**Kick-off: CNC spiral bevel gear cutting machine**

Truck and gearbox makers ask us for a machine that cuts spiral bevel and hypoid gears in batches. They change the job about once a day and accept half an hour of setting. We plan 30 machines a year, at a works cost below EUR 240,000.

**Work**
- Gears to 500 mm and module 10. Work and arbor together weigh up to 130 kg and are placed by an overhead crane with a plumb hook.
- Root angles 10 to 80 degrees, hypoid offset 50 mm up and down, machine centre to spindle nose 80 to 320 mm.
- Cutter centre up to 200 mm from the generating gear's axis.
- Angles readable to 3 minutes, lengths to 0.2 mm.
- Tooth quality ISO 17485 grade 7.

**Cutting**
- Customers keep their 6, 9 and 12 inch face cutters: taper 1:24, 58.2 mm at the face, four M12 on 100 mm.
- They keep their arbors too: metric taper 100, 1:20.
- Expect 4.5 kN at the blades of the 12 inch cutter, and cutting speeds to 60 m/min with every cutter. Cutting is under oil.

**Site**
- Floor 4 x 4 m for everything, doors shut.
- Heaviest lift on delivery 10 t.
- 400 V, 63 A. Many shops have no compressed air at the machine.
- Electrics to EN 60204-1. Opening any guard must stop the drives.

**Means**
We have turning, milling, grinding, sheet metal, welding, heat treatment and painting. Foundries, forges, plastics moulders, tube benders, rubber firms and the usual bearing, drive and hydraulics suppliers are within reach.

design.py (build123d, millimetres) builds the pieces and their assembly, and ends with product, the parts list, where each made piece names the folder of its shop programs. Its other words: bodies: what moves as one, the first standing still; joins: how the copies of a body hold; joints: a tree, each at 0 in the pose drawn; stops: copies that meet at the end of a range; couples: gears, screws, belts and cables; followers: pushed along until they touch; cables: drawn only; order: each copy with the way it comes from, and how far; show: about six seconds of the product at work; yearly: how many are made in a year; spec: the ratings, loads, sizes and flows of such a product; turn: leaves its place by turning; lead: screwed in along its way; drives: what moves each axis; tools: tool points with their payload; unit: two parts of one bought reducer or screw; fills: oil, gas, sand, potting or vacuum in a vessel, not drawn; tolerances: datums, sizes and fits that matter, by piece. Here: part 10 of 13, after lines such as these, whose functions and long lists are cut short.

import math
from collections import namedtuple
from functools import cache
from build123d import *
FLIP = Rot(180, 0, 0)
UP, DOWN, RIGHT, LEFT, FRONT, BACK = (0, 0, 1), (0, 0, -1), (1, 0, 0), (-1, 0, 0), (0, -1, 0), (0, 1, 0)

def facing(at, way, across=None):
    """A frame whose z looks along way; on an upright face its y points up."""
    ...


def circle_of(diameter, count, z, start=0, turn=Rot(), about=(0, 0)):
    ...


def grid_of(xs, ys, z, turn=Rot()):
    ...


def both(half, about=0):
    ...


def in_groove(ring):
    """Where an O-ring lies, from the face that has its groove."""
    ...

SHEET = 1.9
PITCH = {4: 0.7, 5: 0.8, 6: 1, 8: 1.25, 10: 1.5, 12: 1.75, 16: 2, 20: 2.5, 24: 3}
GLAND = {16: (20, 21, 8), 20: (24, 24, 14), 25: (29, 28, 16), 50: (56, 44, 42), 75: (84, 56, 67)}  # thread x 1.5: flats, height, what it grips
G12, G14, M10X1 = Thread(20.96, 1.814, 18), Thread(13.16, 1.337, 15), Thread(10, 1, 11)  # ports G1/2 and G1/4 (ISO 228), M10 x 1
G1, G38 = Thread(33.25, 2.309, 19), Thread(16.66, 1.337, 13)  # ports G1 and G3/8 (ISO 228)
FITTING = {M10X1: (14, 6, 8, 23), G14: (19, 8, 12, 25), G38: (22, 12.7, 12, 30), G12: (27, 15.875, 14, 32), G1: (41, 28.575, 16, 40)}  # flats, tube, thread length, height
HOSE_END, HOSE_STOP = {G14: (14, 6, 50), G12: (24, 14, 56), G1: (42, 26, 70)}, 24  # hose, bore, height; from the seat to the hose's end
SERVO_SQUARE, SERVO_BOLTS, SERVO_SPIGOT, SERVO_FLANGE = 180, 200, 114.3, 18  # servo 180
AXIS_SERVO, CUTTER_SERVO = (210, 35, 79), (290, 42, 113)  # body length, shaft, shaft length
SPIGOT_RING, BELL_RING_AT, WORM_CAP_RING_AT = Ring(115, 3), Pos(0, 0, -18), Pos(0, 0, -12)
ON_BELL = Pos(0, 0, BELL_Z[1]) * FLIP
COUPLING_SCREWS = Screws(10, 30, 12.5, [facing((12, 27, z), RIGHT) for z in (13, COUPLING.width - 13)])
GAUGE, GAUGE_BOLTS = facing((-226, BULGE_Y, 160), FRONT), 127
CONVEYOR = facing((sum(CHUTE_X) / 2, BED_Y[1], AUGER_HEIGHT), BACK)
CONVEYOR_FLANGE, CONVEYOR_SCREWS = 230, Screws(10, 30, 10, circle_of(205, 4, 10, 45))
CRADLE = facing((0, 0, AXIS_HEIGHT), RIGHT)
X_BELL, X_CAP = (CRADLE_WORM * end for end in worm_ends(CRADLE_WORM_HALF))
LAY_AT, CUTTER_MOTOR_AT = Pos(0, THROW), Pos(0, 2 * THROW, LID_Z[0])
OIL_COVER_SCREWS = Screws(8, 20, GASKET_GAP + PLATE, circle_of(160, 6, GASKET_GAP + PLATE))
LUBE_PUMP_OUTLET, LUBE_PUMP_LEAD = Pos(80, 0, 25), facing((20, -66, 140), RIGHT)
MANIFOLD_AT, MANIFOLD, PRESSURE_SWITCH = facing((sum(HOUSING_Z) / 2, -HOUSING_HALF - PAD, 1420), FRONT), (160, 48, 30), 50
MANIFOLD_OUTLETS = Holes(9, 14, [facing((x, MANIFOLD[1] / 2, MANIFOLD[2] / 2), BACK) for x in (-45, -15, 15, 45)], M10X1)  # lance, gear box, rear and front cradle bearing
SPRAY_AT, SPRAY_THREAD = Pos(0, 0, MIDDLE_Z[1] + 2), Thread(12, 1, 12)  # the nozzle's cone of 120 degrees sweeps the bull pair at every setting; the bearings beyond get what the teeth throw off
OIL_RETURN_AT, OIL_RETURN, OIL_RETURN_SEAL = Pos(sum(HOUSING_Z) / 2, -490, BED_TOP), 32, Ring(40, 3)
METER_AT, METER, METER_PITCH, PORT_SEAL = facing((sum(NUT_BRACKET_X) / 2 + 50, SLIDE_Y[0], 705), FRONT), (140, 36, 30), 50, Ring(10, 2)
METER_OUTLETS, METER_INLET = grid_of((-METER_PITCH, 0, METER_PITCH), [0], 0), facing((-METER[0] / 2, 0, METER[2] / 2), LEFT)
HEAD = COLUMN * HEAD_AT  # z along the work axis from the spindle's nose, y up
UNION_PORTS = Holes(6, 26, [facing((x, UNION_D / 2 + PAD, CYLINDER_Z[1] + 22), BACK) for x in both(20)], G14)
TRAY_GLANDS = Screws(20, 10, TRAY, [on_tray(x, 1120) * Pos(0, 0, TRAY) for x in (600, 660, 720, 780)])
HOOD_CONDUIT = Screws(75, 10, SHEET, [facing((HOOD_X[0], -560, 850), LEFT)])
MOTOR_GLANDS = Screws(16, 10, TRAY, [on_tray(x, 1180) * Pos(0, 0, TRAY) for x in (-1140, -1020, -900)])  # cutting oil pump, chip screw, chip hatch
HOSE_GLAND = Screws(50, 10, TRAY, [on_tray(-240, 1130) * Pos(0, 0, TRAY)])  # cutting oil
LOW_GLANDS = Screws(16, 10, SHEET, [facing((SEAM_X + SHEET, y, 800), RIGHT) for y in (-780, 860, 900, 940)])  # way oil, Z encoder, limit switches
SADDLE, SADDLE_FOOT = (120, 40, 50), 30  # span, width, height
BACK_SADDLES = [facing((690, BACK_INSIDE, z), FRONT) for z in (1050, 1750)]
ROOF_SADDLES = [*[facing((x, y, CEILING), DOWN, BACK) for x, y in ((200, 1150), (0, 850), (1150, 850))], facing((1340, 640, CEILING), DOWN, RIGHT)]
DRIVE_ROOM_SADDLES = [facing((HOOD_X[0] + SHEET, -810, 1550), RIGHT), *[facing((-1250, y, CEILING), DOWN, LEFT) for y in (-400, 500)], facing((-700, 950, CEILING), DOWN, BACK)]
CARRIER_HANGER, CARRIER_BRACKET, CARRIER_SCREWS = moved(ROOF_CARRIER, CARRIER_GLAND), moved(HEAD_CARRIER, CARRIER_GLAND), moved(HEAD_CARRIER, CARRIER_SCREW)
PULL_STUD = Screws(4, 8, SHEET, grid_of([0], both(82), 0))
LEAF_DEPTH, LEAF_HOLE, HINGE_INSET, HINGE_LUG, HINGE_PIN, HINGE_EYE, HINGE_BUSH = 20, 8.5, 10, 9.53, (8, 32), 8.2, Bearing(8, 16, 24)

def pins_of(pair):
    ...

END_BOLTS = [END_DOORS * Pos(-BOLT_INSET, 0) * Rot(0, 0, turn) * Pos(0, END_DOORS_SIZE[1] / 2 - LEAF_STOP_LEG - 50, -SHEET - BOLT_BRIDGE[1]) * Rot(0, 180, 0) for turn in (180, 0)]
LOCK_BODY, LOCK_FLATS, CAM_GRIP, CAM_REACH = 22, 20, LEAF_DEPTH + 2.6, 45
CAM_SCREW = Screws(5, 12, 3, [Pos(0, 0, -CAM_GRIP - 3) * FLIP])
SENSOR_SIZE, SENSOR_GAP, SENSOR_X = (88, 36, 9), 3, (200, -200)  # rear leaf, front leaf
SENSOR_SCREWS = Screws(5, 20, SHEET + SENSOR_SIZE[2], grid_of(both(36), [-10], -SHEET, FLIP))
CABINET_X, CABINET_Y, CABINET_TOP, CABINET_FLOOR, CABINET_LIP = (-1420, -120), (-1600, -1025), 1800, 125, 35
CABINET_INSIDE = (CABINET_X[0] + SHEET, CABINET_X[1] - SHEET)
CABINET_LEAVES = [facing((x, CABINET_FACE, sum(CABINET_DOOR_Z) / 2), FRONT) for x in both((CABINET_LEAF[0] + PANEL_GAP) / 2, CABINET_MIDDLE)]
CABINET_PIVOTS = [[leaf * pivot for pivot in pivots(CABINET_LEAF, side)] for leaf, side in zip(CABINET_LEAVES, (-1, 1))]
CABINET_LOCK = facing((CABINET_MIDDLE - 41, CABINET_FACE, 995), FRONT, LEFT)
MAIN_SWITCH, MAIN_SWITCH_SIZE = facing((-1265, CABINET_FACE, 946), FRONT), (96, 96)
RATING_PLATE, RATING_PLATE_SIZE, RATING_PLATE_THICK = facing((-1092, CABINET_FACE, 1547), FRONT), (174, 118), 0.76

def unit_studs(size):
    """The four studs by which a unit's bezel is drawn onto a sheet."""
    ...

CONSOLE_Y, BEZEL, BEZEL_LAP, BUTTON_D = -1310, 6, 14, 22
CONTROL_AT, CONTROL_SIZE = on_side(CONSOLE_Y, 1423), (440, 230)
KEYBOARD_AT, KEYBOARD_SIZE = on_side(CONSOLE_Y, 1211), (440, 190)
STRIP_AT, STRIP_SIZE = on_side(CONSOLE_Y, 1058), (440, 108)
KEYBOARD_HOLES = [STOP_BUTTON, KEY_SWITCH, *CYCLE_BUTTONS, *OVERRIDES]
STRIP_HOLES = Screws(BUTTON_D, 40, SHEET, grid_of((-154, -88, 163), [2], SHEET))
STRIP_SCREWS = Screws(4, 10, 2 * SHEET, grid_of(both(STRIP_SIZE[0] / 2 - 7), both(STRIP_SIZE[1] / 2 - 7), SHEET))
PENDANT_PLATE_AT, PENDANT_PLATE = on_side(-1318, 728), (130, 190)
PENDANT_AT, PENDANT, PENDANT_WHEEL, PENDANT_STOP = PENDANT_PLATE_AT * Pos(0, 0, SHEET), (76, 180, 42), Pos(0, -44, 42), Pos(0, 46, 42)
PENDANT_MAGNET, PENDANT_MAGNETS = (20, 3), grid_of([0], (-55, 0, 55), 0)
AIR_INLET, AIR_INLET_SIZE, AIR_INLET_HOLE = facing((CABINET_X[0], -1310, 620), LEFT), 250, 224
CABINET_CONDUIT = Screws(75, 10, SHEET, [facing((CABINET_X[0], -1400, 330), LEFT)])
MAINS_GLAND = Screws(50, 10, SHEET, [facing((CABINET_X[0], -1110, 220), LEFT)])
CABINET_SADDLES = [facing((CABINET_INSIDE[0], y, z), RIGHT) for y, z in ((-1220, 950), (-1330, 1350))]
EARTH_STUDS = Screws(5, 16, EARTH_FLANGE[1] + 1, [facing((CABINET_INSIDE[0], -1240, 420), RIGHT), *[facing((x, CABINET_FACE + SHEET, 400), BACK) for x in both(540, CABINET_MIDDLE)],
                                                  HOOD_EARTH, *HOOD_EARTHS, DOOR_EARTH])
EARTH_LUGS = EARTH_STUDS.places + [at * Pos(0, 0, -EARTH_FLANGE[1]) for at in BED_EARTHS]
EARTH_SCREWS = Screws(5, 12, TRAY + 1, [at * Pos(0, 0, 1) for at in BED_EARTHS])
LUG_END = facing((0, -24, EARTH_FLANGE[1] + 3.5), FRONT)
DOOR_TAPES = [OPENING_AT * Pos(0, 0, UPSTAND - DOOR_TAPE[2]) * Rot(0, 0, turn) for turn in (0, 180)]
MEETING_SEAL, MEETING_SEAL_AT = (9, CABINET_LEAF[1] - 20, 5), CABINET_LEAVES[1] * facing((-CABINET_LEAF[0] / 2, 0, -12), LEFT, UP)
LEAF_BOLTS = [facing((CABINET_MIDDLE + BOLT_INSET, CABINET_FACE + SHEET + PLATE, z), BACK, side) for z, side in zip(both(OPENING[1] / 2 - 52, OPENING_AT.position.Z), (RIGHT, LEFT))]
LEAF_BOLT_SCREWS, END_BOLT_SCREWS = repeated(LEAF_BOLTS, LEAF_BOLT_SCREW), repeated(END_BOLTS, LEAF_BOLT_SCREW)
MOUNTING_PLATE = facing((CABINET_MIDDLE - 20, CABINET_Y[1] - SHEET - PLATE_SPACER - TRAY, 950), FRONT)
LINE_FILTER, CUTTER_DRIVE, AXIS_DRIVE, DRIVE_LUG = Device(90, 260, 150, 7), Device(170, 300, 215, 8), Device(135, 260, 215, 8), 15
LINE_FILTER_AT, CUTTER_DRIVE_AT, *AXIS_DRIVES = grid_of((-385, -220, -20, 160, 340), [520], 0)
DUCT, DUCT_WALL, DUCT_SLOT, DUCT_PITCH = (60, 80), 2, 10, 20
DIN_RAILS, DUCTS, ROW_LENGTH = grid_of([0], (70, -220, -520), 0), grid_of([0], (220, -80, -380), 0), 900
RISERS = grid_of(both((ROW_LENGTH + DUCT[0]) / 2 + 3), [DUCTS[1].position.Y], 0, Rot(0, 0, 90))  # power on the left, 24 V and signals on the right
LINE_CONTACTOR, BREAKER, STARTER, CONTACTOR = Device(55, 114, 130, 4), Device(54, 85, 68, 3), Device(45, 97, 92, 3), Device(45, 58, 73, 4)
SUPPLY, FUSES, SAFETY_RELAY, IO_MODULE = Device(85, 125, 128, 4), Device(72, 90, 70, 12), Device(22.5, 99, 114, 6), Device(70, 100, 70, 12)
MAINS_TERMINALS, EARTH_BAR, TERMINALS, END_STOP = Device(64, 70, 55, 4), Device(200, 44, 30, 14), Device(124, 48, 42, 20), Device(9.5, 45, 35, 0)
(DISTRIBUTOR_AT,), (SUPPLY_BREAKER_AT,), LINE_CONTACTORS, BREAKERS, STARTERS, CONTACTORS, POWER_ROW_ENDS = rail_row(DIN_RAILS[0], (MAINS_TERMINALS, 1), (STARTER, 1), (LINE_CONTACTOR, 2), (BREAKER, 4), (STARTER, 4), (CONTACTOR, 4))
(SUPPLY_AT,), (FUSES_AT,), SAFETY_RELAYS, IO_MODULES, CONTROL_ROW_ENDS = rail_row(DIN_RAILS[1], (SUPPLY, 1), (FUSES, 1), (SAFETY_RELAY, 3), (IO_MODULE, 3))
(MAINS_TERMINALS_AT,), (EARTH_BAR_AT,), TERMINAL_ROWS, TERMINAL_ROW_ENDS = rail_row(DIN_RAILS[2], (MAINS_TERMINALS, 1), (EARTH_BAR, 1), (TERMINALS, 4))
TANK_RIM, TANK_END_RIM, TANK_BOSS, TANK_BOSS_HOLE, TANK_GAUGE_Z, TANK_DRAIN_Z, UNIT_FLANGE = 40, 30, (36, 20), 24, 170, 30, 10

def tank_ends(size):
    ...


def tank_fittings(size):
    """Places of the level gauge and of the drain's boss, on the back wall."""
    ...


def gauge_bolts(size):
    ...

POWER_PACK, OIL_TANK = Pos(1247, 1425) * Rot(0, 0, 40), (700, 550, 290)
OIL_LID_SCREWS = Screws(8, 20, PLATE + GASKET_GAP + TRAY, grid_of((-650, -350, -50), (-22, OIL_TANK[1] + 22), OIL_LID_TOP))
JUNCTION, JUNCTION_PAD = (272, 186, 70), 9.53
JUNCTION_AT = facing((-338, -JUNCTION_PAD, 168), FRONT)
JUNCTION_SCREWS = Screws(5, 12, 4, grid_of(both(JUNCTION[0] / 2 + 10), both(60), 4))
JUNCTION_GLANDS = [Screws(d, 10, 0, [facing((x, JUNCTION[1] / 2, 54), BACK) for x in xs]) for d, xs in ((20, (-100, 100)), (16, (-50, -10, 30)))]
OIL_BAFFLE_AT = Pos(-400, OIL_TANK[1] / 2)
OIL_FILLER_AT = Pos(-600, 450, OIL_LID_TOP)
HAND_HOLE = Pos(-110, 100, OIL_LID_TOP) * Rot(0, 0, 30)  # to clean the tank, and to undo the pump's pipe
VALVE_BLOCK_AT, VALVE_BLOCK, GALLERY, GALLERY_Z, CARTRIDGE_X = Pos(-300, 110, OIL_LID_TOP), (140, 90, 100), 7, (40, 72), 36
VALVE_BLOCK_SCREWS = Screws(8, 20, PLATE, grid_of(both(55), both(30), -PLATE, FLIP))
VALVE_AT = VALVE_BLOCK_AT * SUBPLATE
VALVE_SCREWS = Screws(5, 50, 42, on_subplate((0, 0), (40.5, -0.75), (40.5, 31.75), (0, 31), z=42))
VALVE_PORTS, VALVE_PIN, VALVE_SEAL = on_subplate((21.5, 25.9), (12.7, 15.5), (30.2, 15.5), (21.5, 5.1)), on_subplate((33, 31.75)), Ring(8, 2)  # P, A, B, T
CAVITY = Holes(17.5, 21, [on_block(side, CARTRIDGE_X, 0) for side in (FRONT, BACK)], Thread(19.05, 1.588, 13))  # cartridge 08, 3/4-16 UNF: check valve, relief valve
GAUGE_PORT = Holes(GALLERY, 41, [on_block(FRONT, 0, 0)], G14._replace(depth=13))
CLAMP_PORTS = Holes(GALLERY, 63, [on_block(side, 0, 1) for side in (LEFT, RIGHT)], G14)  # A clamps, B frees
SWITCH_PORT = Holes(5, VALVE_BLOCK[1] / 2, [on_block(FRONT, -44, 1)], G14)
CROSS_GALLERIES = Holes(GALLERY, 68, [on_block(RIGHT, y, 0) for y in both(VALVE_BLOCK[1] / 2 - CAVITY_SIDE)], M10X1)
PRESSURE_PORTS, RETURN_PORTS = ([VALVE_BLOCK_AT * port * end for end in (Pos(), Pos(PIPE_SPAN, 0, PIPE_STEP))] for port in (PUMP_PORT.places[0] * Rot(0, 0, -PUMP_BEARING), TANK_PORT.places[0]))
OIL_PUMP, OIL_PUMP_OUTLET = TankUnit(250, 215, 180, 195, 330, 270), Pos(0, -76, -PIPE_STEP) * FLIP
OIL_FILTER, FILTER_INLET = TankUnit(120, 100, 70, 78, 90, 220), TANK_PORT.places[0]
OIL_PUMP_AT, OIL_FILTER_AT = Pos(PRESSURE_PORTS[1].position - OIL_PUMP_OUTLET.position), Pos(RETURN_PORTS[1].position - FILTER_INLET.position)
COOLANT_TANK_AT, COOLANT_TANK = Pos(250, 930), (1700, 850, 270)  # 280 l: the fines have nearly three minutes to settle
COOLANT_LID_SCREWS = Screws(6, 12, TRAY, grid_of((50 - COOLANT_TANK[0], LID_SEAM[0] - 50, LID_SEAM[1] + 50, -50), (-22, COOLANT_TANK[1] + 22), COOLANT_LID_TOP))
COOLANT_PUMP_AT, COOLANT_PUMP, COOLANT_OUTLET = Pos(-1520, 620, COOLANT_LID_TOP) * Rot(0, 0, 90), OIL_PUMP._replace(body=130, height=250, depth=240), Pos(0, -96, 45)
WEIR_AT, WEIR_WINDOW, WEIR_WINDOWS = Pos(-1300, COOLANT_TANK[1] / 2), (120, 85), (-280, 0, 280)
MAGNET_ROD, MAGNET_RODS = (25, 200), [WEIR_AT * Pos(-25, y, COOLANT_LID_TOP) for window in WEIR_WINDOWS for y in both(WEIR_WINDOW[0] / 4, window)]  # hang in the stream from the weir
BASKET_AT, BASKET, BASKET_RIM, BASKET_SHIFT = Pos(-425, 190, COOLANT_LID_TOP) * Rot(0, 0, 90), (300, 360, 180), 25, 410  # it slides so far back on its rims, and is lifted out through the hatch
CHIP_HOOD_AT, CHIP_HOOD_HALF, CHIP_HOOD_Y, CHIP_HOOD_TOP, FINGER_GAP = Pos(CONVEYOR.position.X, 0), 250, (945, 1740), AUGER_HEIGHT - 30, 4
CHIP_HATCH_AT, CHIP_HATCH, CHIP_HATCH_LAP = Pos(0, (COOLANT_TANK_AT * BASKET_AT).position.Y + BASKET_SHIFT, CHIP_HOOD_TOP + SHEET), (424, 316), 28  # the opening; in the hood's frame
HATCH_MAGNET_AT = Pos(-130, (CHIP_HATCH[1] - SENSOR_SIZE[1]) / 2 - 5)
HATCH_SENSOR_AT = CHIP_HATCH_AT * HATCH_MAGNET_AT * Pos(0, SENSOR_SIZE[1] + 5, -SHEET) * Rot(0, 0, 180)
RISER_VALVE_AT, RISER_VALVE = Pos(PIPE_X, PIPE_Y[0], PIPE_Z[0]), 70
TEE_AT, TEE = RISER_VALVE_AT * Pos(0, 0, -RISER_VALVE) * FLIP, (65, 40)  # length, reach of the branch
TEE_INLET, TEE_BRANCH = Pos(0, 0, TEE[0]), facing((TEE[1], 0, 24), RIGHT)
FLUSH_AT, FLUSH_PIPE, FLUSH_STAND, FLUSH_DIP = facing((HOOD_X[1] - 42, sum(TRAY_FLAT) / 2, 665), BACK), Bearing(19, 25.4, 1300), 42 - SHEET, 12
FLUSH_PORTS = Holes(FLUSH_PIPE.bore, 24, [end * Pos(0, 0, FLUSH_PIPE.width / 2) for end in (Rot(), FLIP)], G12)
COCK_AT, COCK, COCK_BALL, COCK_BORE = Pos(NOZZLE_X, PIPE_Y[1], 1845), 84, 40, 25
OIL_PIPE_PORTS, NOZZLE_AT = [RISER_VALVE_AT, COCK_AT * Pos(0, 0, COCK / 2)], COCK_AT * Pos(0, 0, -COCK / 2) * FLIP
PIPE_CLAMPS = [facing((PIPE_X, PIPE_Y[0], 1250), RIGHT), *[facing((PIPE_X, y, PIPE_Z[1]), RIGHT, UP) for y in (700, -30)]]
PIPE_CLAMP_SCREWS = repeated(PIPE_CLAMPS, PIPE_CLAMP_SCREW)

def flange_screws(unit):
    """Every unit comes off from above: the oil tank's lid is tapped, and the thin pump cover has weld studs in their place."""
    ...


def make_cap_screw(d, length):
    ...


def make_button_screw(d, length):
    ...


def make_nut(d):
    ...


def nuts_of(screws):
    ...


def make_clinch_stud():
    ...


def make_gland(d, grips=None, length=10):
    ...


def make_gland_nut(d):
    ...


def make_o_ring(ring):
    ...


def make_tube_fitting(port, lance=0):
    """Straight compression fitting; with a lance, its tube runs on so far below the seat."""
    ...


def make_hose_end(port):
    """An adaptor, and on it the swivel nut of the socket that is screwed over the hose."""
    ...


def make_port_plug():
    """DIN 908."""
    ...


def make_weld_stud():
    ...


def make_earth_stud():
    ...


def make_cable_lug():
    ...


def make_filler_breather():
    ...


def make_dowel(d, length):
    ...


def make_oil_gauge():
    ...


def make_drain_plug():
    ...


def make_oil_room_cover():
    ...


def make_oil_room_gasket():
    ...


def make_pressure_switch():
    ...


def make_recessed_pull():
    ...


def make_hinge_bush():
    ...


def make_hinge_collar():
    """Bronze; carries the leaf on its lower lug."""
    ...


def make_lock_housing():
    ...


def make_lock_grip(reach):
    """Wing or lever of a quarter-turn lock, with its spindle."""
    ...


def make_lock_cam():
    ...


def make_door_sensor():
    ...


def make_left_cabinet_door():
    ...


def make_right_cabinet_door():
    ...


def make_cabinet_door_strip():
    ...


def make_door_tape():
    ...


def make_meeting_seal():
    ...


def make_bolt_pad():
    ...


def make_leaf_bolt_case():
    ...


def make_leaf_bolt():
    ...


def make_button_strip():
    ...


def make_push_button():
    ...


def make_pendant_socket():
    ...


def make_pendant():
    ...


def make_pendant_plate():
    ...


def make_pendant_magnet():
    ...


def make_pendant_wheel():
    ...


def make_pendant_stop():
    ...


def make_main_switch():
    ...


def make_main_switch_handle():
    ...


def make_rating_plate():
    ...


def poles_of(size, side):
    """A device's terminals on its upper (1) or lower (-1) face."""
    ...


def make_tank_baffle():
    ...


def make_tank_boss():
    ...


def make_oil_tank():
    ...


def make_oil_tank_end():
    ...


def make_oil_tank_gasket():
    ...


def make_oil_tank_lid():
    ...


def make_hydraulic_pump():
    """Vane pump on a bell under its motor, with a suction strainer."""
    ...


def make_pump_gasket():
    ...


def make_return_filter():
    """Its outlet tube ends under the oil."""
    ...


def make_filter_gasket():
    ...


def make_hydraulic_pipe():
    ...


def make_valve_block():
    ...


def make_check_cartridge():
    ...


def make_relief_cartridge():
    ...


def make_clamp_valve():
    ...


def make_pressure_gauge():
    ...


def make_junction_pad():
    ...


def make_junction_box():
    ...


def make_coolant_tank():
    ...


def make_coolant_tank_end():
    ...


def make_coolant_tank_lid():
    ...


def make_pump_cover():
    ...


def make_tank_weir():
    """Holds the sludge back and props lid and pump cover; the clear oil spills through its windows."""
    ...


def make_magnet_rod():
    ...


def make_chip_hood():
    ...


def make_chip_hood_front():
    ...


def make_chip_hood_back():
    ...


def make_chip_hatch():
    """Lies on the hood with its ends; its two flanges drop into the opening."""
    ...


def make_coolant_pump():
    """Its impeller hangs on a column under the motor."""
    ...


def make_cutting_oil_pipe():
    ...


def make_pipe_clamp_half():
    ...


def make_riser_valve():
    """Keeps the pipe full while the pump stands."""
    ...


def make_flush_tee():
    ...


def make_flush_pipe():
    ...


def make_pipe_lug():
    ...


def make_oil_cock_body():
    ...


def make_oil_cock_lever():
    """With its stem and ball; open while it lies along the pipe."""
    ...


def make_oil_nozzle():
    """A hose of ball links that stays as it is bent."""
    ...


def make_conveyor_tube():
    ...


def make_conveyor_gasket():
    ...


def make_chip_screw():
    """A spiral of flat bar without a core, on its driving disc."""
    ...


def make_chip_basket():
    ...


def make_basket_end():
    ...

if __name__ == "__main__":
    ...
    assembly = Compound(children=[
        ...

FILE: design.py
        STRIP_AT * make_button_strip(),  # Button strip-1
        STRIP_AT * STRIP_HOLES.places[0] * make_push_button(),  # Start button-2
        STRIP_AT * STRIP_HOLES.places[1] * make_push_button(),  # Clamp button-1
        STRIP_AT * STRIP_HOLES.places[2] * make_pendant_socket(),  # Pendant socket-1
        *[STRIP_AT * at * make_gland_nut(LOCK_BODY) for at in nuts_of(STRIP_HOLES)],  # Lock nut M22
        *[STRIP_AT * at * make_button_screw(4, 10) for at in STRIP_SCREWS.places],  # Strip screw
        *[STRIP_AT * at * make_nut(4) for at in nuts_of(STRIP_SCREWS)],  # Nut M4
        PENDANT_PLATE_AT * make_pendant_plate(),  # Pendant plate-1
        PENDANT_AT * make_pendant(),  # Pendant-1
        PENDANT_AT * PENDANT_WHEEL * make_pendant_wheel(),  # Pendant wheel-1
        PENDANT_AT * PENDANT_STOP * make_pendant_stop(),  # Pendant stop-1
        *[PENDANT_AT * at * make_pendant_magnet() for at in PENDANT_MAGNETS],  # Pendant magnet
        CABINET_LEAVES[1] * make_right_cabinet_door(),  # Right cabinet door-1
        *[at * make_hinge_bush() for at in CABINET_PIVOTS[1]],  # Hinge bush
        CABINET_LEAVES[1] * Rot(0, 0, 180) * make_cabinet_door_strip(),  # Cabinet door strip-1
        CABINET_LEAVES[0] * make_left_cabinet_door(),  # Left cabinet door-1
        *[at * make_hinge_bush() for at in CABINET_PIVOTS[0]],  # Hinge bush
        CABINET_LOCK * make_lock_housing(),  # Cabinet lock housing-1
        CABINET_LOCK * Pos(0, 0, -SHEET) * FLIP * make_gland_nut(LOCK_BODY),  # Lock nut M22-5
        CABINET_LOCK * make_lock_grip((-14, 98)),  # Cabinet lock grip-1
        CABINET_LOCK * make_lock_cam(),  # Lock cam-2
        *[CABINET_LOCK * at * make_button_screw(5, 12) for at in CAM_SCREW.places],  # Sheet screw M5
        MAIN_SWITCH * make_main_switch(),  # Main switch-1
        MAIN_SWITCH * make_main_switch_handle(),  # Main switch handle-1
        *[MAIN_SWITCH * at * make_nut(4) for at in nuts_of(unit_studs(MAIN_SWITCH_SIZE))],  # Nut M4
        RATING_PLATE * make_rating_plate(),  # Rating plate-1
        *[at * make_door_tape() for at in DOOR_TAPES],  # Door tape
        MEETING_SEAL_AT * make_meeting_seal(),  # Meeting seal-1
        *[at * make_bolt_pad() for at in LEAF_BOLTS],  # Bolt pad
        *[at * make_leaf_bolt_case() for at in LEAF_BOLTS + END_BOLTS],  # Leaf bolt case
        *[at * make_leaf_bolt() for at in LEAF_BOLTS + END_BOLTS],  # Leaf bolt
        *[at * make_button_screw(5, 12) for at in LEAF_BOLT_SCREWS.places],  # Sheet screw M5
        *[at * make_earth_stud() for at in EARTH_STUDS.places],  # Earth stud
        *[at * make_cable_lug() for at in EARTH_LUGS],  # Earth lug
        *[at * make_button_screw(5, 12) for at in EARTH_SCREWS.places],  # Sheet screw M5
        *[at * Pos(0, 0, EARTH_STUDS.grip) * make_nut(5) for at in EARTH_STUDS.places],  # Nut M5
        *[at * make_hinge_collar() for at in CABINET_PIVOTS[1]],  # Hinge collar
        *[at * make_dowel(*HINGE_PIN) for at in pins_of(CABINET_PIVOTS[1])],  # Hinge pin
        *[at * make_hinge_collar() for at in CABINET_PIVOTS[0]],  # Hinge collar
        *[at * make_dowel(*HINGE_PIN) for at in pins_of(CABINET_PIVOTS[0])],  # Hinge pin
        # ---- chip screw and cutting oil tank
        CONVEYOR * make_conveyor_gasket(),  # Conveyor gasket-1
        CONVEYOR * make_conveyor_tube(),  # Conveyor tube-1
        CONVEYOR * make_chip_screw(),  # Chip screw-1
        *[CONVEYOR * at * make_cap_screw(10, 30) for at in CONVEYOR_SCREWS.places],  # Cap screw M10x30
        COOLANT_TANK_AT * make_coolant_tank(),  # Coolant tank-1
        *[COOLANT_TANK_AT * at * make_coolant_tank_end() for at in tank_ends(COOLANT_TANK)],  # Coolant tank end
        COOLANT_TANK_AT * WEIR_AT * make_tank_weir(),  # Tank weir-1
        COOLANT_TANK_AT * tank_fittings(COOLANT_TANK)[1] * make_tank_boss(),  # Tank boss-1
        COOLANT_TANK_AT * tank_fittings(COOLANT_TANK)[1] * Pos(0, 0, TANK_BOSS[1]) * make_drain_plug(),  # Drain plug-7
        COOLANT_TANK_AT * tank_fittings(COOLANT_TANK)[0] * make_oil_gauge(),  # Oil gauge-2
        *[COOLANT_TANK_AT * at * make_nut(12) for at in nuts_of(gauge_bolts(COOLANT_TANK))],  # Nut M12
        COOLANT_TANK_AT * make_coolant_tank_lid(),  # Coolant tank lid-1
        COOLANT_TANK_AT * make_pump_cover(),  # Pump cover-1
        COOLANT_TANK_AT * COOLANT_PUMP_AT * make_pump_gasket(),  # Pump gasket-1
        COOLANT_TANK_AT * COOLANT_PUMP_AT * make_coolant_pump(),  # Coolant pump-1
        *[COOLANT_TANK_AT * COOLANT_PUMP_AT * at * Pos(0, 0, -UNIT_FLANGE) * make_weld_stud() for at in flange_screws(COOLANT_PUMP).places],  # Weld stud
        *[COOLANT_TANK_AT * COOLANT_PUMP_AT * at * make_nut(8) for at in flange_screws(COOLANT_PUMP).places],  # Nut M8
        *[COOLANT_TANK_AT * at * make_button_screw(6, 12) for at in COOLANT_LID_SCREWS.places],  # Sheet screw M6
        COOLANT_TANK_AT * BASKET_AT * make_chip_basket(),  # Chip basket-1
        *[COOLANT_TANK_AT * BASKET_AT * at * make_basket_end() for at in grid_of(both((BASKET[0] - SHEET) / 2), [0], 0)],  # Basket end
        *[COOLANT_TANK_AT * at * make_magnet_rod() for at in MAGNET_RODS],  # Magnet rod
        CHIP_HOOD_AT * make_chip_hood(),  # Chip hood-1
        CHIP_HOOD_AT * make_chip_hood_front(),  # Chip hood front-1
        CHIP_HOOD_AT * make_chip_hood_back(),  # Chip hood back-1
        *[CHIP_HOOD_AT * HATCH_SENSOR_AT * at * FLIP * make_clinch_stud() for at in SENSOR_SCREWS.places],  # Clinch stud
        CHIP_HOOD_AT * HATCH_SENSOR_AT * make_door_sensor(),  # Door sensor-3
        *[CHIP_HOOD_AT * HATCH_SENSOR_AT * at * make_nut(5) for at in nuts_of(SENSOR_SCREWS)],  # Nut M5
        CHIP_HOOD_AT * CHIP_HATCH_AT * make_chip_hatch(),  # Chip hatch-1
        *[CHIP_HOOD_AT * CHIP_HATCH_AT * HATCH_MAGNET_AT * at * FLIP * make_clinch_stud() for at in SENSOR_SCREWS.places],  # Clinch stud
        CHIP_HOOD_AT * CHIP_HATCH_AT * HATCH_MAGNET_AT * make_door_sensor(),  # Door magnet-3
        *[CHIP_HOOD_AT * CHIP_HATCH_AT * HATCH_MAGNET_AT * at * make_nut(5) for at in nuts_of(SENSOR_SCREWS)],  # Nut M5
        CHIP_HOOD_AT * CHIP_HATCH_AT * make_recessed_pull(),  # Recessed pull-7
        *[CHIP_HOOD_AT * CHIP_HATCH_AT * at * make_nut(4) for at in nuts_of(PULL_STUD)],  # Nut M4
        COOLANT_TANK_AT * COOLANT_PUMP_AT * COOLANT_OUTLET * make_hose_end(G1),  # Hose end 32-1
        *[at * make_gland(50) for at in HOSE_GLAND.places],  # Gland M50
        *[at * make_gland_nut(50) for at in nuts_of(HOSE_GLAND)],  # Gland nut M50
        TEE_AT * TEE_INLET * make_hose_end(G1),  # Hose end 32-2
        TEE_AT * make_flush_tee(),  # Flush tee-1
        RISER_VALVE_AT * make_riser_valve(),  # Riser valve-1
        *[at * make_tube_fitting(G1) for at in OIL_PIPE_PORTS],  # Tube fitting 28
        Pos() * make_cutting_oil_pipe(),  # Cutting oil pipe-1
        *[at * FLIP * make_pipe_clamp_half() for at in PIPE_CLAMPS],  # Pipe clamp half
        *[at * make_pipe_clamp_half() for at in PIPE_CLAMPS],  # Pipe clamp half
        *[at * make_cap_screw(6, 40) for at in PIPE_CLAMP_SCREWS.places],  # Block screw
        *[at * make_nut(6) for at in nuts_of(PIPE_CLAMP_SCREWS)],  # Nut M6
        COCK_AT * make_oil_cock_body(),  # Oil cock body-1
        COCK_AT * make_oil_cock_lever(),  # Oil cock lever-1
        NOZZLE_AT * make_oil_nozzle(),  # Oil nozzle-1
        *[FLUSH_AT * Pos(0, 0, z) * make_pipe_lug() for z in both(400)],  # Pipe lug
        FLUSH_AT * make_flush_pipe(),  # Flush pipe-1
        FLUSH_AT * FLUSH_PORTS.places[1] * make_drain_plug(),  # Drain plug-8
        *[at * make_hose_end(G12) for at in (TEE_AT * TEE_BRANCH, FLUSH_AT * FLUSH_PORTS.places[0])],  # Hose end 16
        # ---- hydraulic unit
        POWER_PACK * make_oil_tank(),  # Oil tank-1
        *[POWER_PACK * at * make_oil_tank_end() for at in tank_ends(OIL_TANK)],  # Oil tank end
        POWER_PACK * OIL_BAFFLE_AT * make_tank_baffle(),  # Tank baffle-1
        POWER_PACK * tank_fittings(OIL_TANK)[1] * make_tank_boss(),  # Tank boss-2
        POWER_PACK * tank_fittings(OIL_TANK)[1] * Pos(0, 0, TANK_BOSS[1]) * make_drain_plug(),  # Drain plug-9
        POWER_PACK * tank_fittings(OIL_TANK)[0] * make_oil_gauge(),  # Oil gauge-3
        *[POWER_PACK * at * make_nut(12) for at in nuts_of(gauge_bolts(OIL_TANK))],  # Nut M12
        POWER_PACK * make_oil_tank_gasket(),  # Oil tank gasket-1
        *[POWER_PACK * JUNCTION_AT * at * make_junction_pad() for at in grid_of(both(JUNCTION[0] / 2 + 10), [0], 0)],  # Junction pad
        POWER_PACK * make_oil_tank_lid(),  # Oil tank lid-1
        POWER_PACK * OIL_FILLER_AT * make_tank_boss(),  # Tank boss-3
        POWER_PACK * OIL_FILLER_AT * Pos(0, 0, TANK_BOSS[1]) * make_filler_breather(),  # Filler breather-3
        POWER_PACK * OIL_PUMP_AT * make_pump_gasket(),  # Pump gasket-2
        POWER_PACK * OIL_FILTER_AT * make_filter_gasket(),  # Filter gasket-1
        POWER_PACK * OIL_PUMP_AT * make_hydraulic_pump(),  # Hydraulic pump-1
        *[POWER_PACK * OIL_PUMP_AT * at * make_cap_screw(8, 20) for at in flange_screws(OIL_PUMP).places],  # Cover screw
        POWER_PACK * OIL_FILTER_AT * make_return_filter(),  # Return filter-1
        *[POWER_PACK * OIL_FILTER_AT * at * make_cap_screw(8, 20) for at in flange_screws(OIL_FILTER).places],  # Cover screw
        POWER_PACK * HAND_HOLE * make_oil_room_gasket(),  # Oil room gasket-2
        POWER_PACK * HAND_HOLE * make_oil_room_cover(),  # Oil room cover-2
        *[POWER_PACK * HAND_HOLE * at * make_cap_screw(8, 20) for at in OIL_COVER_SCREWS.places],  # Cover screw
        POWER_PACK * VALVE_BLOCK_AT * make_valve_block(),  # Valve block-1
        *[POWER_PACK * VALVE_BLOCK_AT * at * make_cap_screw(8, 20) for at in VALVE_BLOCK_SCREWS.places],  # Cover screw
        POWER_PACK * VALVE_AT * make_clamp_valve(),  # Clamp valve-1
        *[POWER_PACK * VALVE_AT * at * make_cap_screw(5, 50) for at in VALVE_SCREWS.places],  # Cap screw M5x50
        *[POWER_PACK * VALVE_AT * at * FLIP * in_groove(VALVE_SEAL) * make_o_ring(VALVE_SEAL) for at in VALVE_PORTS],  # Valve O-ring
        POWER_PACK * VALVE_BLOCK_AT * GAUGE_PORT.places[0] * make_pressure_gauge(),  # Pressure gauge-1
        POWER_PACK * VALVE_BLOCK_AT * CAVITY.places[0] * make_check_cartridge(),  # Check cartridge-1
        POWER_PACK * VALVE_BLOCK_AT * CAVITY.places[1] * make_relief_cartridge(),  # Relief cartridge-1
        POWER_PACK * VALVE_BLOCK_AT * SWITCH_PORT.places[0] * make_pressure_switch(),  # Clamp pressure switch-1
        *[POWER_PACK * VALVE_BLOCK_AT * at * make_port_plug() for at in CROSS_GALLERIES.places],  # Gallery plug
        *[POWER_PACK * VALVE_BLOCK_AT * at * make_hose_end(G14) for at in CLAMP_PORTS.places],  # Hose end 6
        *[POWER_PACK * at * make_tube_fitting(G38) for at in PRESSURE_PORTS],  # Tube fitting 12
        POWER_PACK * PRESSURE_PORTS[0] * make_hydraulic_pipe(),  # Hydraulic pipe-1
        *[POWER_PACK * at * make_tube_fitting(G38) for at in RETURN_PORTS],  # Tube fitting 12
        POWER_PACK * RETURN_PORTS[0] * make_hydraulic_pipe(),  # Hydraulic pipe-2
        *[POWER_PACK * at * make_cap_screw(8, 20) for at in OIL_LID_SCREWS.places],  # Cover screw
        *[POWER_PACK * at * make_nut(8) for at in nuts_of(OIL_LID_SCREWS)],  # Nut M8
        POWER_PACK * JUNCTION_AT * make_junction_box(),  # Junction box-1
        *[POWER_PACK * JUNCTION_AT * at * make_button_screw(5, 12) for at in JUNCTION_SCREWS.places],  # Sheet screw M5
        *[POWER_PACK * JUNCTION_AT * at * make_gland(20) for at in JUNCTION_GLANDS[0].places],  # Gland M20
        *[POWER_PACK * JUNCTION_AT * at * make_gland(16) for at in JUNCTION_GLANDS[1].places],  # Gland M16
    ])


# ================================================================ product
IRON, BRONZE, GEAR_STEEL, ALLOY, C45, MILD, DC01 = "cast iron GJL-300", "bronze CuSn12", "case-hardening steel 20MnCr5", "alloy steel 42CrMo4", "steel C45", "mild steel S235", "steel DC01"
NITRIDING_STEEL, BEARING_STEEL, NBR, PC, ACETAL = "nitriding steel 31CrMoV9", "bearing steel 100Cr6", "rubber NBR", "PC", "acetal (POM)"
WHITE, BLACK, SLATE, GROUND, BLACKENED = "#d9d8d2 paint", "#161b1b paint", "#252b38 paint", "ground steel", "blackened steel"


def made(folder, material, finish, **more):
    return {"folder": folder, "material": material, "finish": finish, **more}


def bought(name, material=None, finish=None, grams=None, **more):
    return {key: value for key, value in {"bought": name, "material": material, "finish": finish, "grams": grams, **more}.items() if value}


def thread(male, d, pitch, z, at=Pos()):
    return {"male": male, "d": d, "pitch": pitch, "from": spot(at * Pos(0, 0, z[0])), "to": spot(at * Pos(0, 0, z[1]))}


def studs(size):
    return [thread(True, 4, PITCH[4], (-8, 0), at) for at in unit_studs(size).places]


def stub(port, length):
    return thread(True, port.d, port.pitch, (-length, 0))


def ports(size, *mouths):
    return [thread(False, size.d, size.pitch, (-size.depth, 0), mouth) for mouth in mouths]


def hard_pin(d, length, grams):
    return bought(f"hardened dowel pin {d} m6 x {length}, steel, ISO 8734", "hardened steel, 60 HRC", GROUND, grams)


def o_ring(ring):
    return bought(f"ORING {ring.bore}x{ring.cord}", NBR, "black rubber")


def spot(frame):
    return list(frame.position)


def way(frame, length=1):
    return list(Plane(frame).z_dir * length)


def copies(name, first, last):
    return [f"{name}-{k}" for k in range(first, last + 1)]


def put(names, side=None, travel=None):
    return {"put": names, "from": side, "travel": travel} if side else {"put": names}


def each(names, places, travel, frame=Pos()):
    return [put([name], way(frame * place), travel) for name, place in zip(names, places)]


def earthing(stud, side):
    """An earth stud is welded on, and takes its lug and nut."""
    return [put([name], side, 25) for name in (f"Earth stud-{stud}", f"Earth lug-{stud}", f"Nut M5-{34 + stud}")]


def through_inlet(names, at, first):
    start, (wall, y, z) = at.position + first, AIR_INLET.position
    return {"put": names, "path": [list(first), [0, y - start.Y, 0], [0, 0, z - start.Z], [wall - start.X - 100, 0, 0]]}


def stops(name, ends, now, *between):
    return [{"joint": name, "at": end - now, "between": list(between)} for end in ends]


def joint(name, kind, on, frame, span=None, now=0, **more):
    """Moves the body of the same name along or about a frame's z; it stands at now within span."""
    return {"name": name, "type": kind, "on": on, "moves": name, "at": spot(frame), "axis": way(frame), **({"range": [end - now for end in span]} if span else {}), **more}


# ---------------------------------------------------------------- cables, wires and hoses
GREY, BLUE, ORANGE, GREEN, EARTH = "grey plastic", "blue plastic", "orange plastic", "green plastic", "#9bbf30 plastic"


def leave(frame, out=0, body="frame"):
    return [body, spot(frame * Pos(0, 0, out)), way(frame)]


def enter(frame, out=0, body="frame"):
    return [body, spot(frame * Pos(0, 0, out)), way(frame, -1)]


def via(x, y, z, heading, frame=Pos(), body="frame"):
    return leave(frame * Plane((x, y, z), z_dir=heading).location, 0, body)


def backward(*through):
    return [[body, at, [-part for part in heading]] for body, at, heading in through[::-1]]


def out_of(glands, which=0, frame=Pos(), core=Pos(), body="frame"):
    """Through a gland, from its thread to its cap."""
    return [leave(frame * glands.places[which] * core, z, body) for z in (-glands.length, GLAND[glands.d][1])]


def into(*gland, **more):
    return backward(*out_of(*gland, **more))


def cable(d, *through, finish="black rubber"):
    return {"d": d, "finish": finish, "through": list(through)}

def power_plug(case, size=AXIS_SERVO):
    return case * facing((0, SERVO_SQUARE / 2 + 27, -0.55 * size[0]), BACK)


def encoder_plug(case, size=AXIS_SERVO):
    return case * facing((0, SERVO_SQUARE / 2 + 12, 31.5 - size[0]), DOWN)


def tube_end(port, size=M10X1):
    return port * Pos(0, 0, FITTING[size][3])


def upper(at, size):
    return [at * pole for pole in poles_of(size, 1)]


def lower(at, size):
    return [at * pole for pole in poles_of(size, -1)]


def phases(*rows):
    """Loops three phases from each row of terminals to the next."""
    return [pair for first, last in zip(rows, rows[1:]) for pair in zip(first[:3], last)]


def bends(*corners):
    """The ends of the bends in a broken line over the mounting plate."""
    points, through = [Vector(corner) for corner in dict.fromkeys(corners)], []
    for before, corner, after in zip(points, points[1:], points[2:]):
        for leg, side in ((corner - before, -1), (after - corner, 1)):
            if leg.length > DUCT_PITCH:
                through.append(via(*(corner + leg.normalized() * side * (min(DUCT[0], leg.length) / 2 - 1)), leg, MOUNTING_PLATE))
    return through


def duct_leg(pole, count):
    """From a terminal through the nearest slot to the middle of the duct that it faces; the wires lie there in eight layers."""
    x, y, z = DUCT_PITCH * round(pole.position.X / DUCT_PITCH), pole.position.Y, 20 + 7 * (count % 8)
    rows = [duct.position.Y for duct in DUCTS if (duct.position.Y - y) * way(pole)[1] > 0]
    return [(x, y, z), (x, min(rows, key=lambda row: abs(row - y)), z)]


def wiring(d, riser, finish, *pairs):
    laid = []
    for count, (first, last) in enumerate(pairs):
        start, end = duct_leg(first, count), duct_leg(last, count)
        between = [] if start[1][1] == end[1][1] else [(riser, *leg[1][1:]) for leg in (start, end)]
        laid.append(cable(d, leave(MOUNTING_PLATE * first), *bends(*start, *between, *end[::-1]), enter(MOUNTING_PLATE * last), finish=finish))
    return laid


def by_riser(pole, count, riser, level, *beyond):
    """From a terminal through the ducts, out of a riser's end to a level, and on round the corners beyond."""
    leg = duct_leg(pole, count)
    _, row, layer = leg[1]
    return [leave(MOUNTING_PLATE * pole), *bends(*leg, (riser, row, layer), (riser, level, layer), *beyond)]


def to_console(pole, count, plug):
    x, y, z = (MOUNTING_PLATE.inverse() * plug).position
    loom = SIGNAL_SIDE + 6 * count
    return [*by_riser(pole, count, SIGNAL_SIDE, CONSOLE_LOOM, (loom, CONSOLE_LOOM, z), (loom, y, z), (x, y, z)), enter(plug)]


def to_roof(pole, count, riser, place):
    x, y, z = (MOUNTING_PLATE.inverse() * place).position
    level = ROOF_LOOM - 9 * count
    return by_riser(pole, count, riser, level, (riser, level, z), (x, level, z), (x, y, z))


def to_main_switch(pole, count):
    """Down through a saddle, and in a loop that lets the door swing."""
    x, y, z = (MOUNTING_PLATE.inverse() * CABINET_SADDLES[1] * Pos(10 * count - 25, 0, 30)).position
    terminal = MAIN_SWITCH * facing((20 * (count % 3 - 1), BEZEL_LAP - MAIN_SWITCH_SIZE[1] / 2, -40 - 30 * (count // 3)), FRONT)
    return [*by_riser(pole, count, POWER_SIDE, y + 120, (x, y + 120, z), (x, y, z)), via(x, -70, z, FRONT, MOUNTING_PLATE), enter(terminal, body="left cabinet door")]


def to_earth_stud(count, body):
    pole, lug = lower(EARTH_BAR_AT, EARTH_BAR)[count], EARTH_STUDS.places[count] * LUG_END
    (x, y, z), level, wall = pole.position, FLOOR_LOOM - 8 * count, (MOUNTING_PLATE.inverse() * lug).position.X
    return [leave(MOUNTING_PLATE * pole), *bends((x, y, z), (x, level, z), (wall, level, z), (wall, level, 200)), enter(lug, body=body)]


def bond(first, last, *through, body="frame"):
    """An earth wire between the lugs of those numbers; the last one sits on that body."""
    return cable(5, leave(EARTH_LUGS[first - 1] * LUG_END), *through, enter(EARTH_LUGS[last - 1] * LUG_END, body=body), finish=EARTH)


def conduit(core):
    """From the cabinet into the cradle hood, as one of the conduit's cores."""
    return [leave(CABINET_CONDUIT.places[0] * CORES[core], -90), *out_of(CABINET_CONDUIT, core=CORES[core]), *CONDUIT_WAY, *into(HOOD_CONDUIT, core=CORES[core])]


def from_drive(axis):
    (at, size), level, lane = DRIVES[axis], 305 - 18 * axis, 135 + 20 * axis
    x, wall = at.position.X, CABINET_INSIDE[0] + 38 - MOUNTING_PLATE.position.X
    bent = [(x, at.position.Y - size.height / 2, 170, FRONT), (x - 60, level, 170, LEFT), (wall + 80, level, lane, LEFT), (wall, level - 80, lane, FRONT), (wall, -120, lane, FRONT), (wall + 150, -500, lane + 150, FRONT)]
    return [*[via(*point, MOUNTING_PLATE) for point in bent], *conduit(axis)]


def from_encoder_input(axis):
    level = FLOOR_LOOM + 30 + 9 * axis
    return [*by_riser(lower(*DRIVES[axis])[6], axis, SIGNAL_SIDE, level, (SIGNAL_SIDE, level, 300), (0, level, 300)), *conduit(len(DRIVES) + axis)]


def terminals_of(name, side=upper):
    """The five terminals of a cable to the machine."""
    row, group = divmod(FIELD.index(name), 4)
    return side(TERMINAL_ROWS[row], TERMINALS)[5 * group:5 * group + 5]


def from_terminals(name):
    pole = terminals_of(name, lower)[2]
    return [leave(MOUNTING_PLATE * pole), via(pole.position.X - 20, -690, 170, UP, MOUNTING_PLATE), *conduit(2 * len(DRIVES) + FIELD.index(name))]


def held(saddle, lane, reach=60):
    """Under a saddle, so many places from its middle."""
    return [via(18 * lane, y, SADDLE[2] - 12, BACK, saddle) for y in both(reach)]


def overhead(lane):
    """Up the hood's left wall, and under its roof to the partition."""
    return [via(-1270 - 9 * lane, -700, 920, (0, -0.8, 0.6)), *held(DRIVE_ROOM_SADDLES[0], -lane, 250), *[point for saddle in DRIVE_ROOM_SADDLES[1:] for point in held(saddle, lane, 150)]]


def down_the_back(lane):
    return [*held(ROOF_SADDLES[0], lane), *backward(*held(BACK_SADDLES[0], -3 * lane), *held(BACK_SADDLES[1], -3 * lane))]


def to_end_doors(lane):
    return [point for saddle in ROOF_SADDLES[1:] for point in held(saddle, lane)]


def along_tray(lane):
    """Round the cradle's drive, through the partition and behind the ways to the bed's right end."""
    step = 14 * lane
    return [via(-1290 - step, -520, 760, DOWN), via(-1330 - step, -300, 622, BACK), via(-1330 - step, 500, 622, BACK), via(-1100, 860 + step, 660, RIGHT), *out_of(LOW_GLANDS, 1 + lane),
            via(-20, 640 + step, 622, RIGHT), via(880, 640 + step, 622, RIGHT), via(1010 + step, 480, 622, FRONT)]


def to_tank(lane):
    """Along the left wall and down through the cradle tray."""
    x = -1390 + 14 * lane
    return [via(x + 40, -540, 760, DOWN), via(x, -300, 622, BACK), via(x, 600, 622, BACK), via(x + 200, 1080, 820, (0.8, 0.6, 0)), *into(MOTOR_GLANDS, lane)]


def to_workhead(core):
    """Through the conduit that hangs from the roof, in a loop that reaches every root angle, mounting distance and place of the slide."""
    return [*out_of(CARRIER_HANGER, core=core), via(980, 910, 2020, (0.9, 0.3, -0.1)), via(1260, 630, 1820, (-0.4, -0.9, -0.3)), *into(CARRIER_BRACKET, 0, HEAD, core, "workhead")]


def clamp_hose(side, *over_tank):
    """From the valve block up the back wall to the rotary union."""
    port, lane = POWER_PACK * VALVE_BLOCK_AT * CLAMP_PORTS.places[side], 0.5 - side
    return [leave(port, HOSE_STOP), leave(port, HOSE_END[G14][2]), *[via(*point, POWER_PACK) for point in over_tank], *out_of(TRAY_GLANDS, 2 - side), *held(BACK_SADDLES[0], lane), *held(BACK_SADDLES[1], lane),
            via(340 + 18 * lane, 830, 2090, FRONT), *to_workhead(HEAD_CORES[2 + side]), *[enter(HEAD * UNION_PORTS.places[side], z, "workhead") for z in (HOSE_END[G14][2], HOSE_STOP)]]


POWER_SIDE, SIGNAL_SIDE = (riser.position.X for riser in RISERS)
CONSOLE_LOOM, ROOF_LOOM, FLOOR_LOOM = 400, 800, -785  # heights on the mounting plate
CORES, HEAD_CORES = circle_of(23, 4, 0, 45) + circle_of(50, 18, 0), circle_of(22, 4, 0, 45)
CONDUIT_WAY = [via(-1730, -1400, 330, LEFT), via(-1885, -1390, 185, DOWN), via(-1740, -1290, 36, (0.7, 0.7, 0)), via(-1680, -850, 36, BACK), via(-1700, -560, 500, UP)]
FROM_THE_FLOOR = [via(CABINET_X[0] - 200, MAINS_GLAND.places[0].position.Y, 0, UP), *into(MAINS_GLAND)]
DRIVES = [(CUTTER_DRIVE_AT, CUTTER_DRIVE), *[(at, AXIS_DRIVE) for at in AXIS_DRIVES]]  # cutter, X, Y, Z
DRIVE_PLUGS = [grid_of(both(size.width / 4, at.position.X), both(60, at.position.Y), size.depth + 15) for at, size in DRIVES]  # DC link in, bus in, DC link out, bus out
FIELD = ["circulating pump", "cutting oil pump", "chip screw", "hydraulic unit", "front limit", "back limit", "oil pressure", "lubricator", "lamp", "guard lock", "rear leaf", "front leaf", "hood earth", "chip hatch"]
FILTER_POLES, EARTH_POLES, FUSED = lower(LINE_FILTER_AT, LINE_FILTER), upper(EARTH_BAR_AT, EARTH_BAR), upper(FUSES_AT, FUSES)
STOP_POLES, GUARD_POLES, HATCH_POLES = (upper(at, SAFETY_RELAY) for at in SAFETY_RELAYS)
COILS = [lower(at, CONTACTOR)[3] for at in CONTACTORS]
COIL_POLES, FIELD_POLES, CONSOLE_POLES = upper(IO_MODULES[0], IO_MODULE), lower(IO_MODULES[1], IO_MODULE), upper(IO_MODULES[2], IO_MODULE)
CONTROL_PLUGS, PANEL_PLUGS = [CONTROL_AT * at for at in grid_of(range(-130, 111, 60), [0], -70, FLIP)], [KEYBOARD_AT * at for at in grid_of((0, 50), [0], -55, FLIP)]
BUTTON_BACKS = [at * Pos(0, 0, -STRIP_HOLES.length) * FLIP for at in [KEYBOARD_AT * hole for hole in KEYBOARD_HOLES] + [STRIP_AT * hole for hole in STRIP_HOLES.places[:2]]]
SOCKET_PINS = [STRIP_AT * STRIP_HOLES.places[2] * at for at in circle_of(10, 3, -20, turn=FLIP)]
CUTTER_MOTOR, X_MOTOR = CRADLE * CUTTER_MOTOR_AT * Rot(0, 0, 90), X_BELL * ON_BELL * Rot(0, 0, -90)
OIL_OUTLETS = [tube_end(MANIFOLD_AT * outlet) for outlet in MANIFOLD_OUTLETS.places]
SENSOR_LEAD = facing((SENSOR_SIZE[0] / 2, 0, 5), RIGHT)
JUNCTION_BOX, COOLANT_PUMP_TOP = POWER_PACK * JUNCTION_AT, COOLANT_TANK_AT * COOLANT_PUMP_AT
PACK_FRONT, PACK_BACK = way(JUNCTION_BOX), way(JUNCTION_BOX, -1)

product = {
    "name": "CNC spiral bevel gear generator, 500 mm",
    "yearly": 30,
    "pieces": {
        "Bearing 760208 outer ring": bought("angular contact thrust ball bearing 760208-2RS P4, 40 x 80 x 18, sealed, greased for life", BEARING_STEEL, GROUND, 210),
        "Bearing 760208 inner ring": bought("angular contact thrust ball bearing 760208-2RS P4, 40 x 80 x 18, sealed, greased for life", BEARING_STEEL, GROUND, 230),
        "Lock nut M40": bought("precision lock nut M40 x 1.5, 58 x 14, radial screws", ALLOY, BLACKENED, 150, threads=[thread(False, 40, 1.5, (0, 14))]),
        "Drive end seal": bought("rotary shaft seal 50 x 80 x 8, type A, nbr", NBR, "black rubber", 40),
        "Bearing NU208 outer ring": bought("cylindrical roller bearing NU208 P5 C3, 40 x 80 x 18, 62 kN", BEARING_STEEL, GROUND, 155),
        "Bearing NU208 inner ring": bought("cylindrical roller bearing NU208 P5 C3, 40 x 80 x 18, 62 kN", BEARING_STEEL, GROUND, 215),
        "Bearing 6208 outer ring": bought("deep groove ball bearing 6208 C3 open, 40 x 80 x 18, 32.5 kN", BEARING_STEEL, GROUND, 192),
        "Bearing 6208 inner ring": bought("deep groove ball bearing 6208 C3 open, 40 x 80 x 18, 32.5 kN", BEARING_STEEL, GROUND, 178),
        "Motor bell": made("motor_bell", IRON, WHITE),
        "Mesh spacer": made("mesh_spacer", C45, GROUND),
        "Worm cap": made("worm_cap", IRON, WHITE),
        "Coupling": bought("bellows coupling 150 N m, 81 x 95, bore 35", "aluminium and stainless steel", "aluminium", 900, threads=[thread(False, 10, 1.5, (-12.5, -34), place) for place in COUPLING_SCREWS.places]),
        "Bed": made("bed", IRON, BLACK),
        "Levelling foot": bought("levelling screw M24 x 80 on a pad 80, 2500 kg", C45, BLACKENED, 680, threads=[thread(True, 24, 3, (10, 72))]),
        "Oil gauge": bought("flat oil sight gauge, 127 between two M12 hollow bolts", "aluminium and clear pa6", "dark grey paint", 160, threads=[thread(True, 12, 1.75, (-21, 0), Pos(0, y)) for y in both(GAUGE_BOLTS / 2)]),
        "Drain plug": bought("hexagon drain plug G1/2 with seal", "steel", "zinc steel", 80, threads=[stub(G12, 14)]),
        "Oil room gasket": made("oil_room_gasket", NBR, "black rubber"),
        "Oil room cover": made("oil_room_cover", MILD, BLACK),
        "Cover screw": bought("ISO4762 M8x20"),
        "Circulating pump": bought("immersed gear pump for lubricating oil with strainer and relief valve, 2.8 l/min, 5 bar, 0.09 kW, 400 V", "cast iron and aluminium", BLACK, 6500,
                                   threads=[thread(False, G14.d, G14.pitch, (-G14.depth, 0), LUBE_PUMP_OUTLET)]),
        "Pump screw": bought("ISO4762 M6x25"),
        "Tube fitting 8": bought("straight compression fitting G1/4 for tube 8", "brass", "brass", 40, threads=[stub(G14, 12)]),
        "Tube fitting 6": bought("straight compression fitting M10 x 1 for tube 6", "brass", "brass", 22, threads=[stub(M10X1, 8)]),
        "Oil lance": bought("straight compression fitting M10 x 1 with a jet tube 6 x 110", "brass", "brass", 36, threads=[stub(M10X1, 8)]),
        "Lance seal": bought("pressure lip seal 6 x 22 x 7, 10 bar, DIN 3760", NBR, "black rubber", 4),
        "Spray nozzle": bought("cone spray nozzle M12 x 1, 120 degrees, 0.7 l/min at 2 bar", "brass", "brass", 10, threads=[stub(SPRAY_THREAD, 8)]),
        "Grease nipple": bought("grease nipple M10x1, DIN 71412 A, straight", "zinc steel", "zinc steel", 6.1, threads=[stub(M10X1, 5.5)]),
        "Sight glass": bought("oil sight glass G1/2 with seal", "brass and glass", "brass", 32, threads=[stub(G12, 10)]),
        "Filler breather": bought("filler plug G1/2 with breather and felt filter", "aluminium", "aluminium", 50, threads=[stub(G12, 12)]),
        "Oil manifold": made("oil_manifold", "aluminium 6061-T6", "aluminium"),
        "Block screw": bought("ISO4762 M6x40"),
        "Oil pressure switch": bought("pressure switch G1/4, closes at 1 bar, 24 V 2 A", "steel", "zinc steel", 110, threads=[stub(G14, 12)]),
        "Metering block": bought("piston distributor for way oil, flange type, three outlets of 0.4 cm3", "aluminium and brass", "aluminium", 420, threads=[thread(False, M10X1.d, M10X1.pitch, (-M10X1.depth, 0), METER_INLET)]),
        "Return O-ring": o_ring(OIL_RETURN_SEAL),
        "Spigot O-ring": o_ring(SPIGOT_RING),
        "Port O-ring": o_ring(PORT_SEAL),
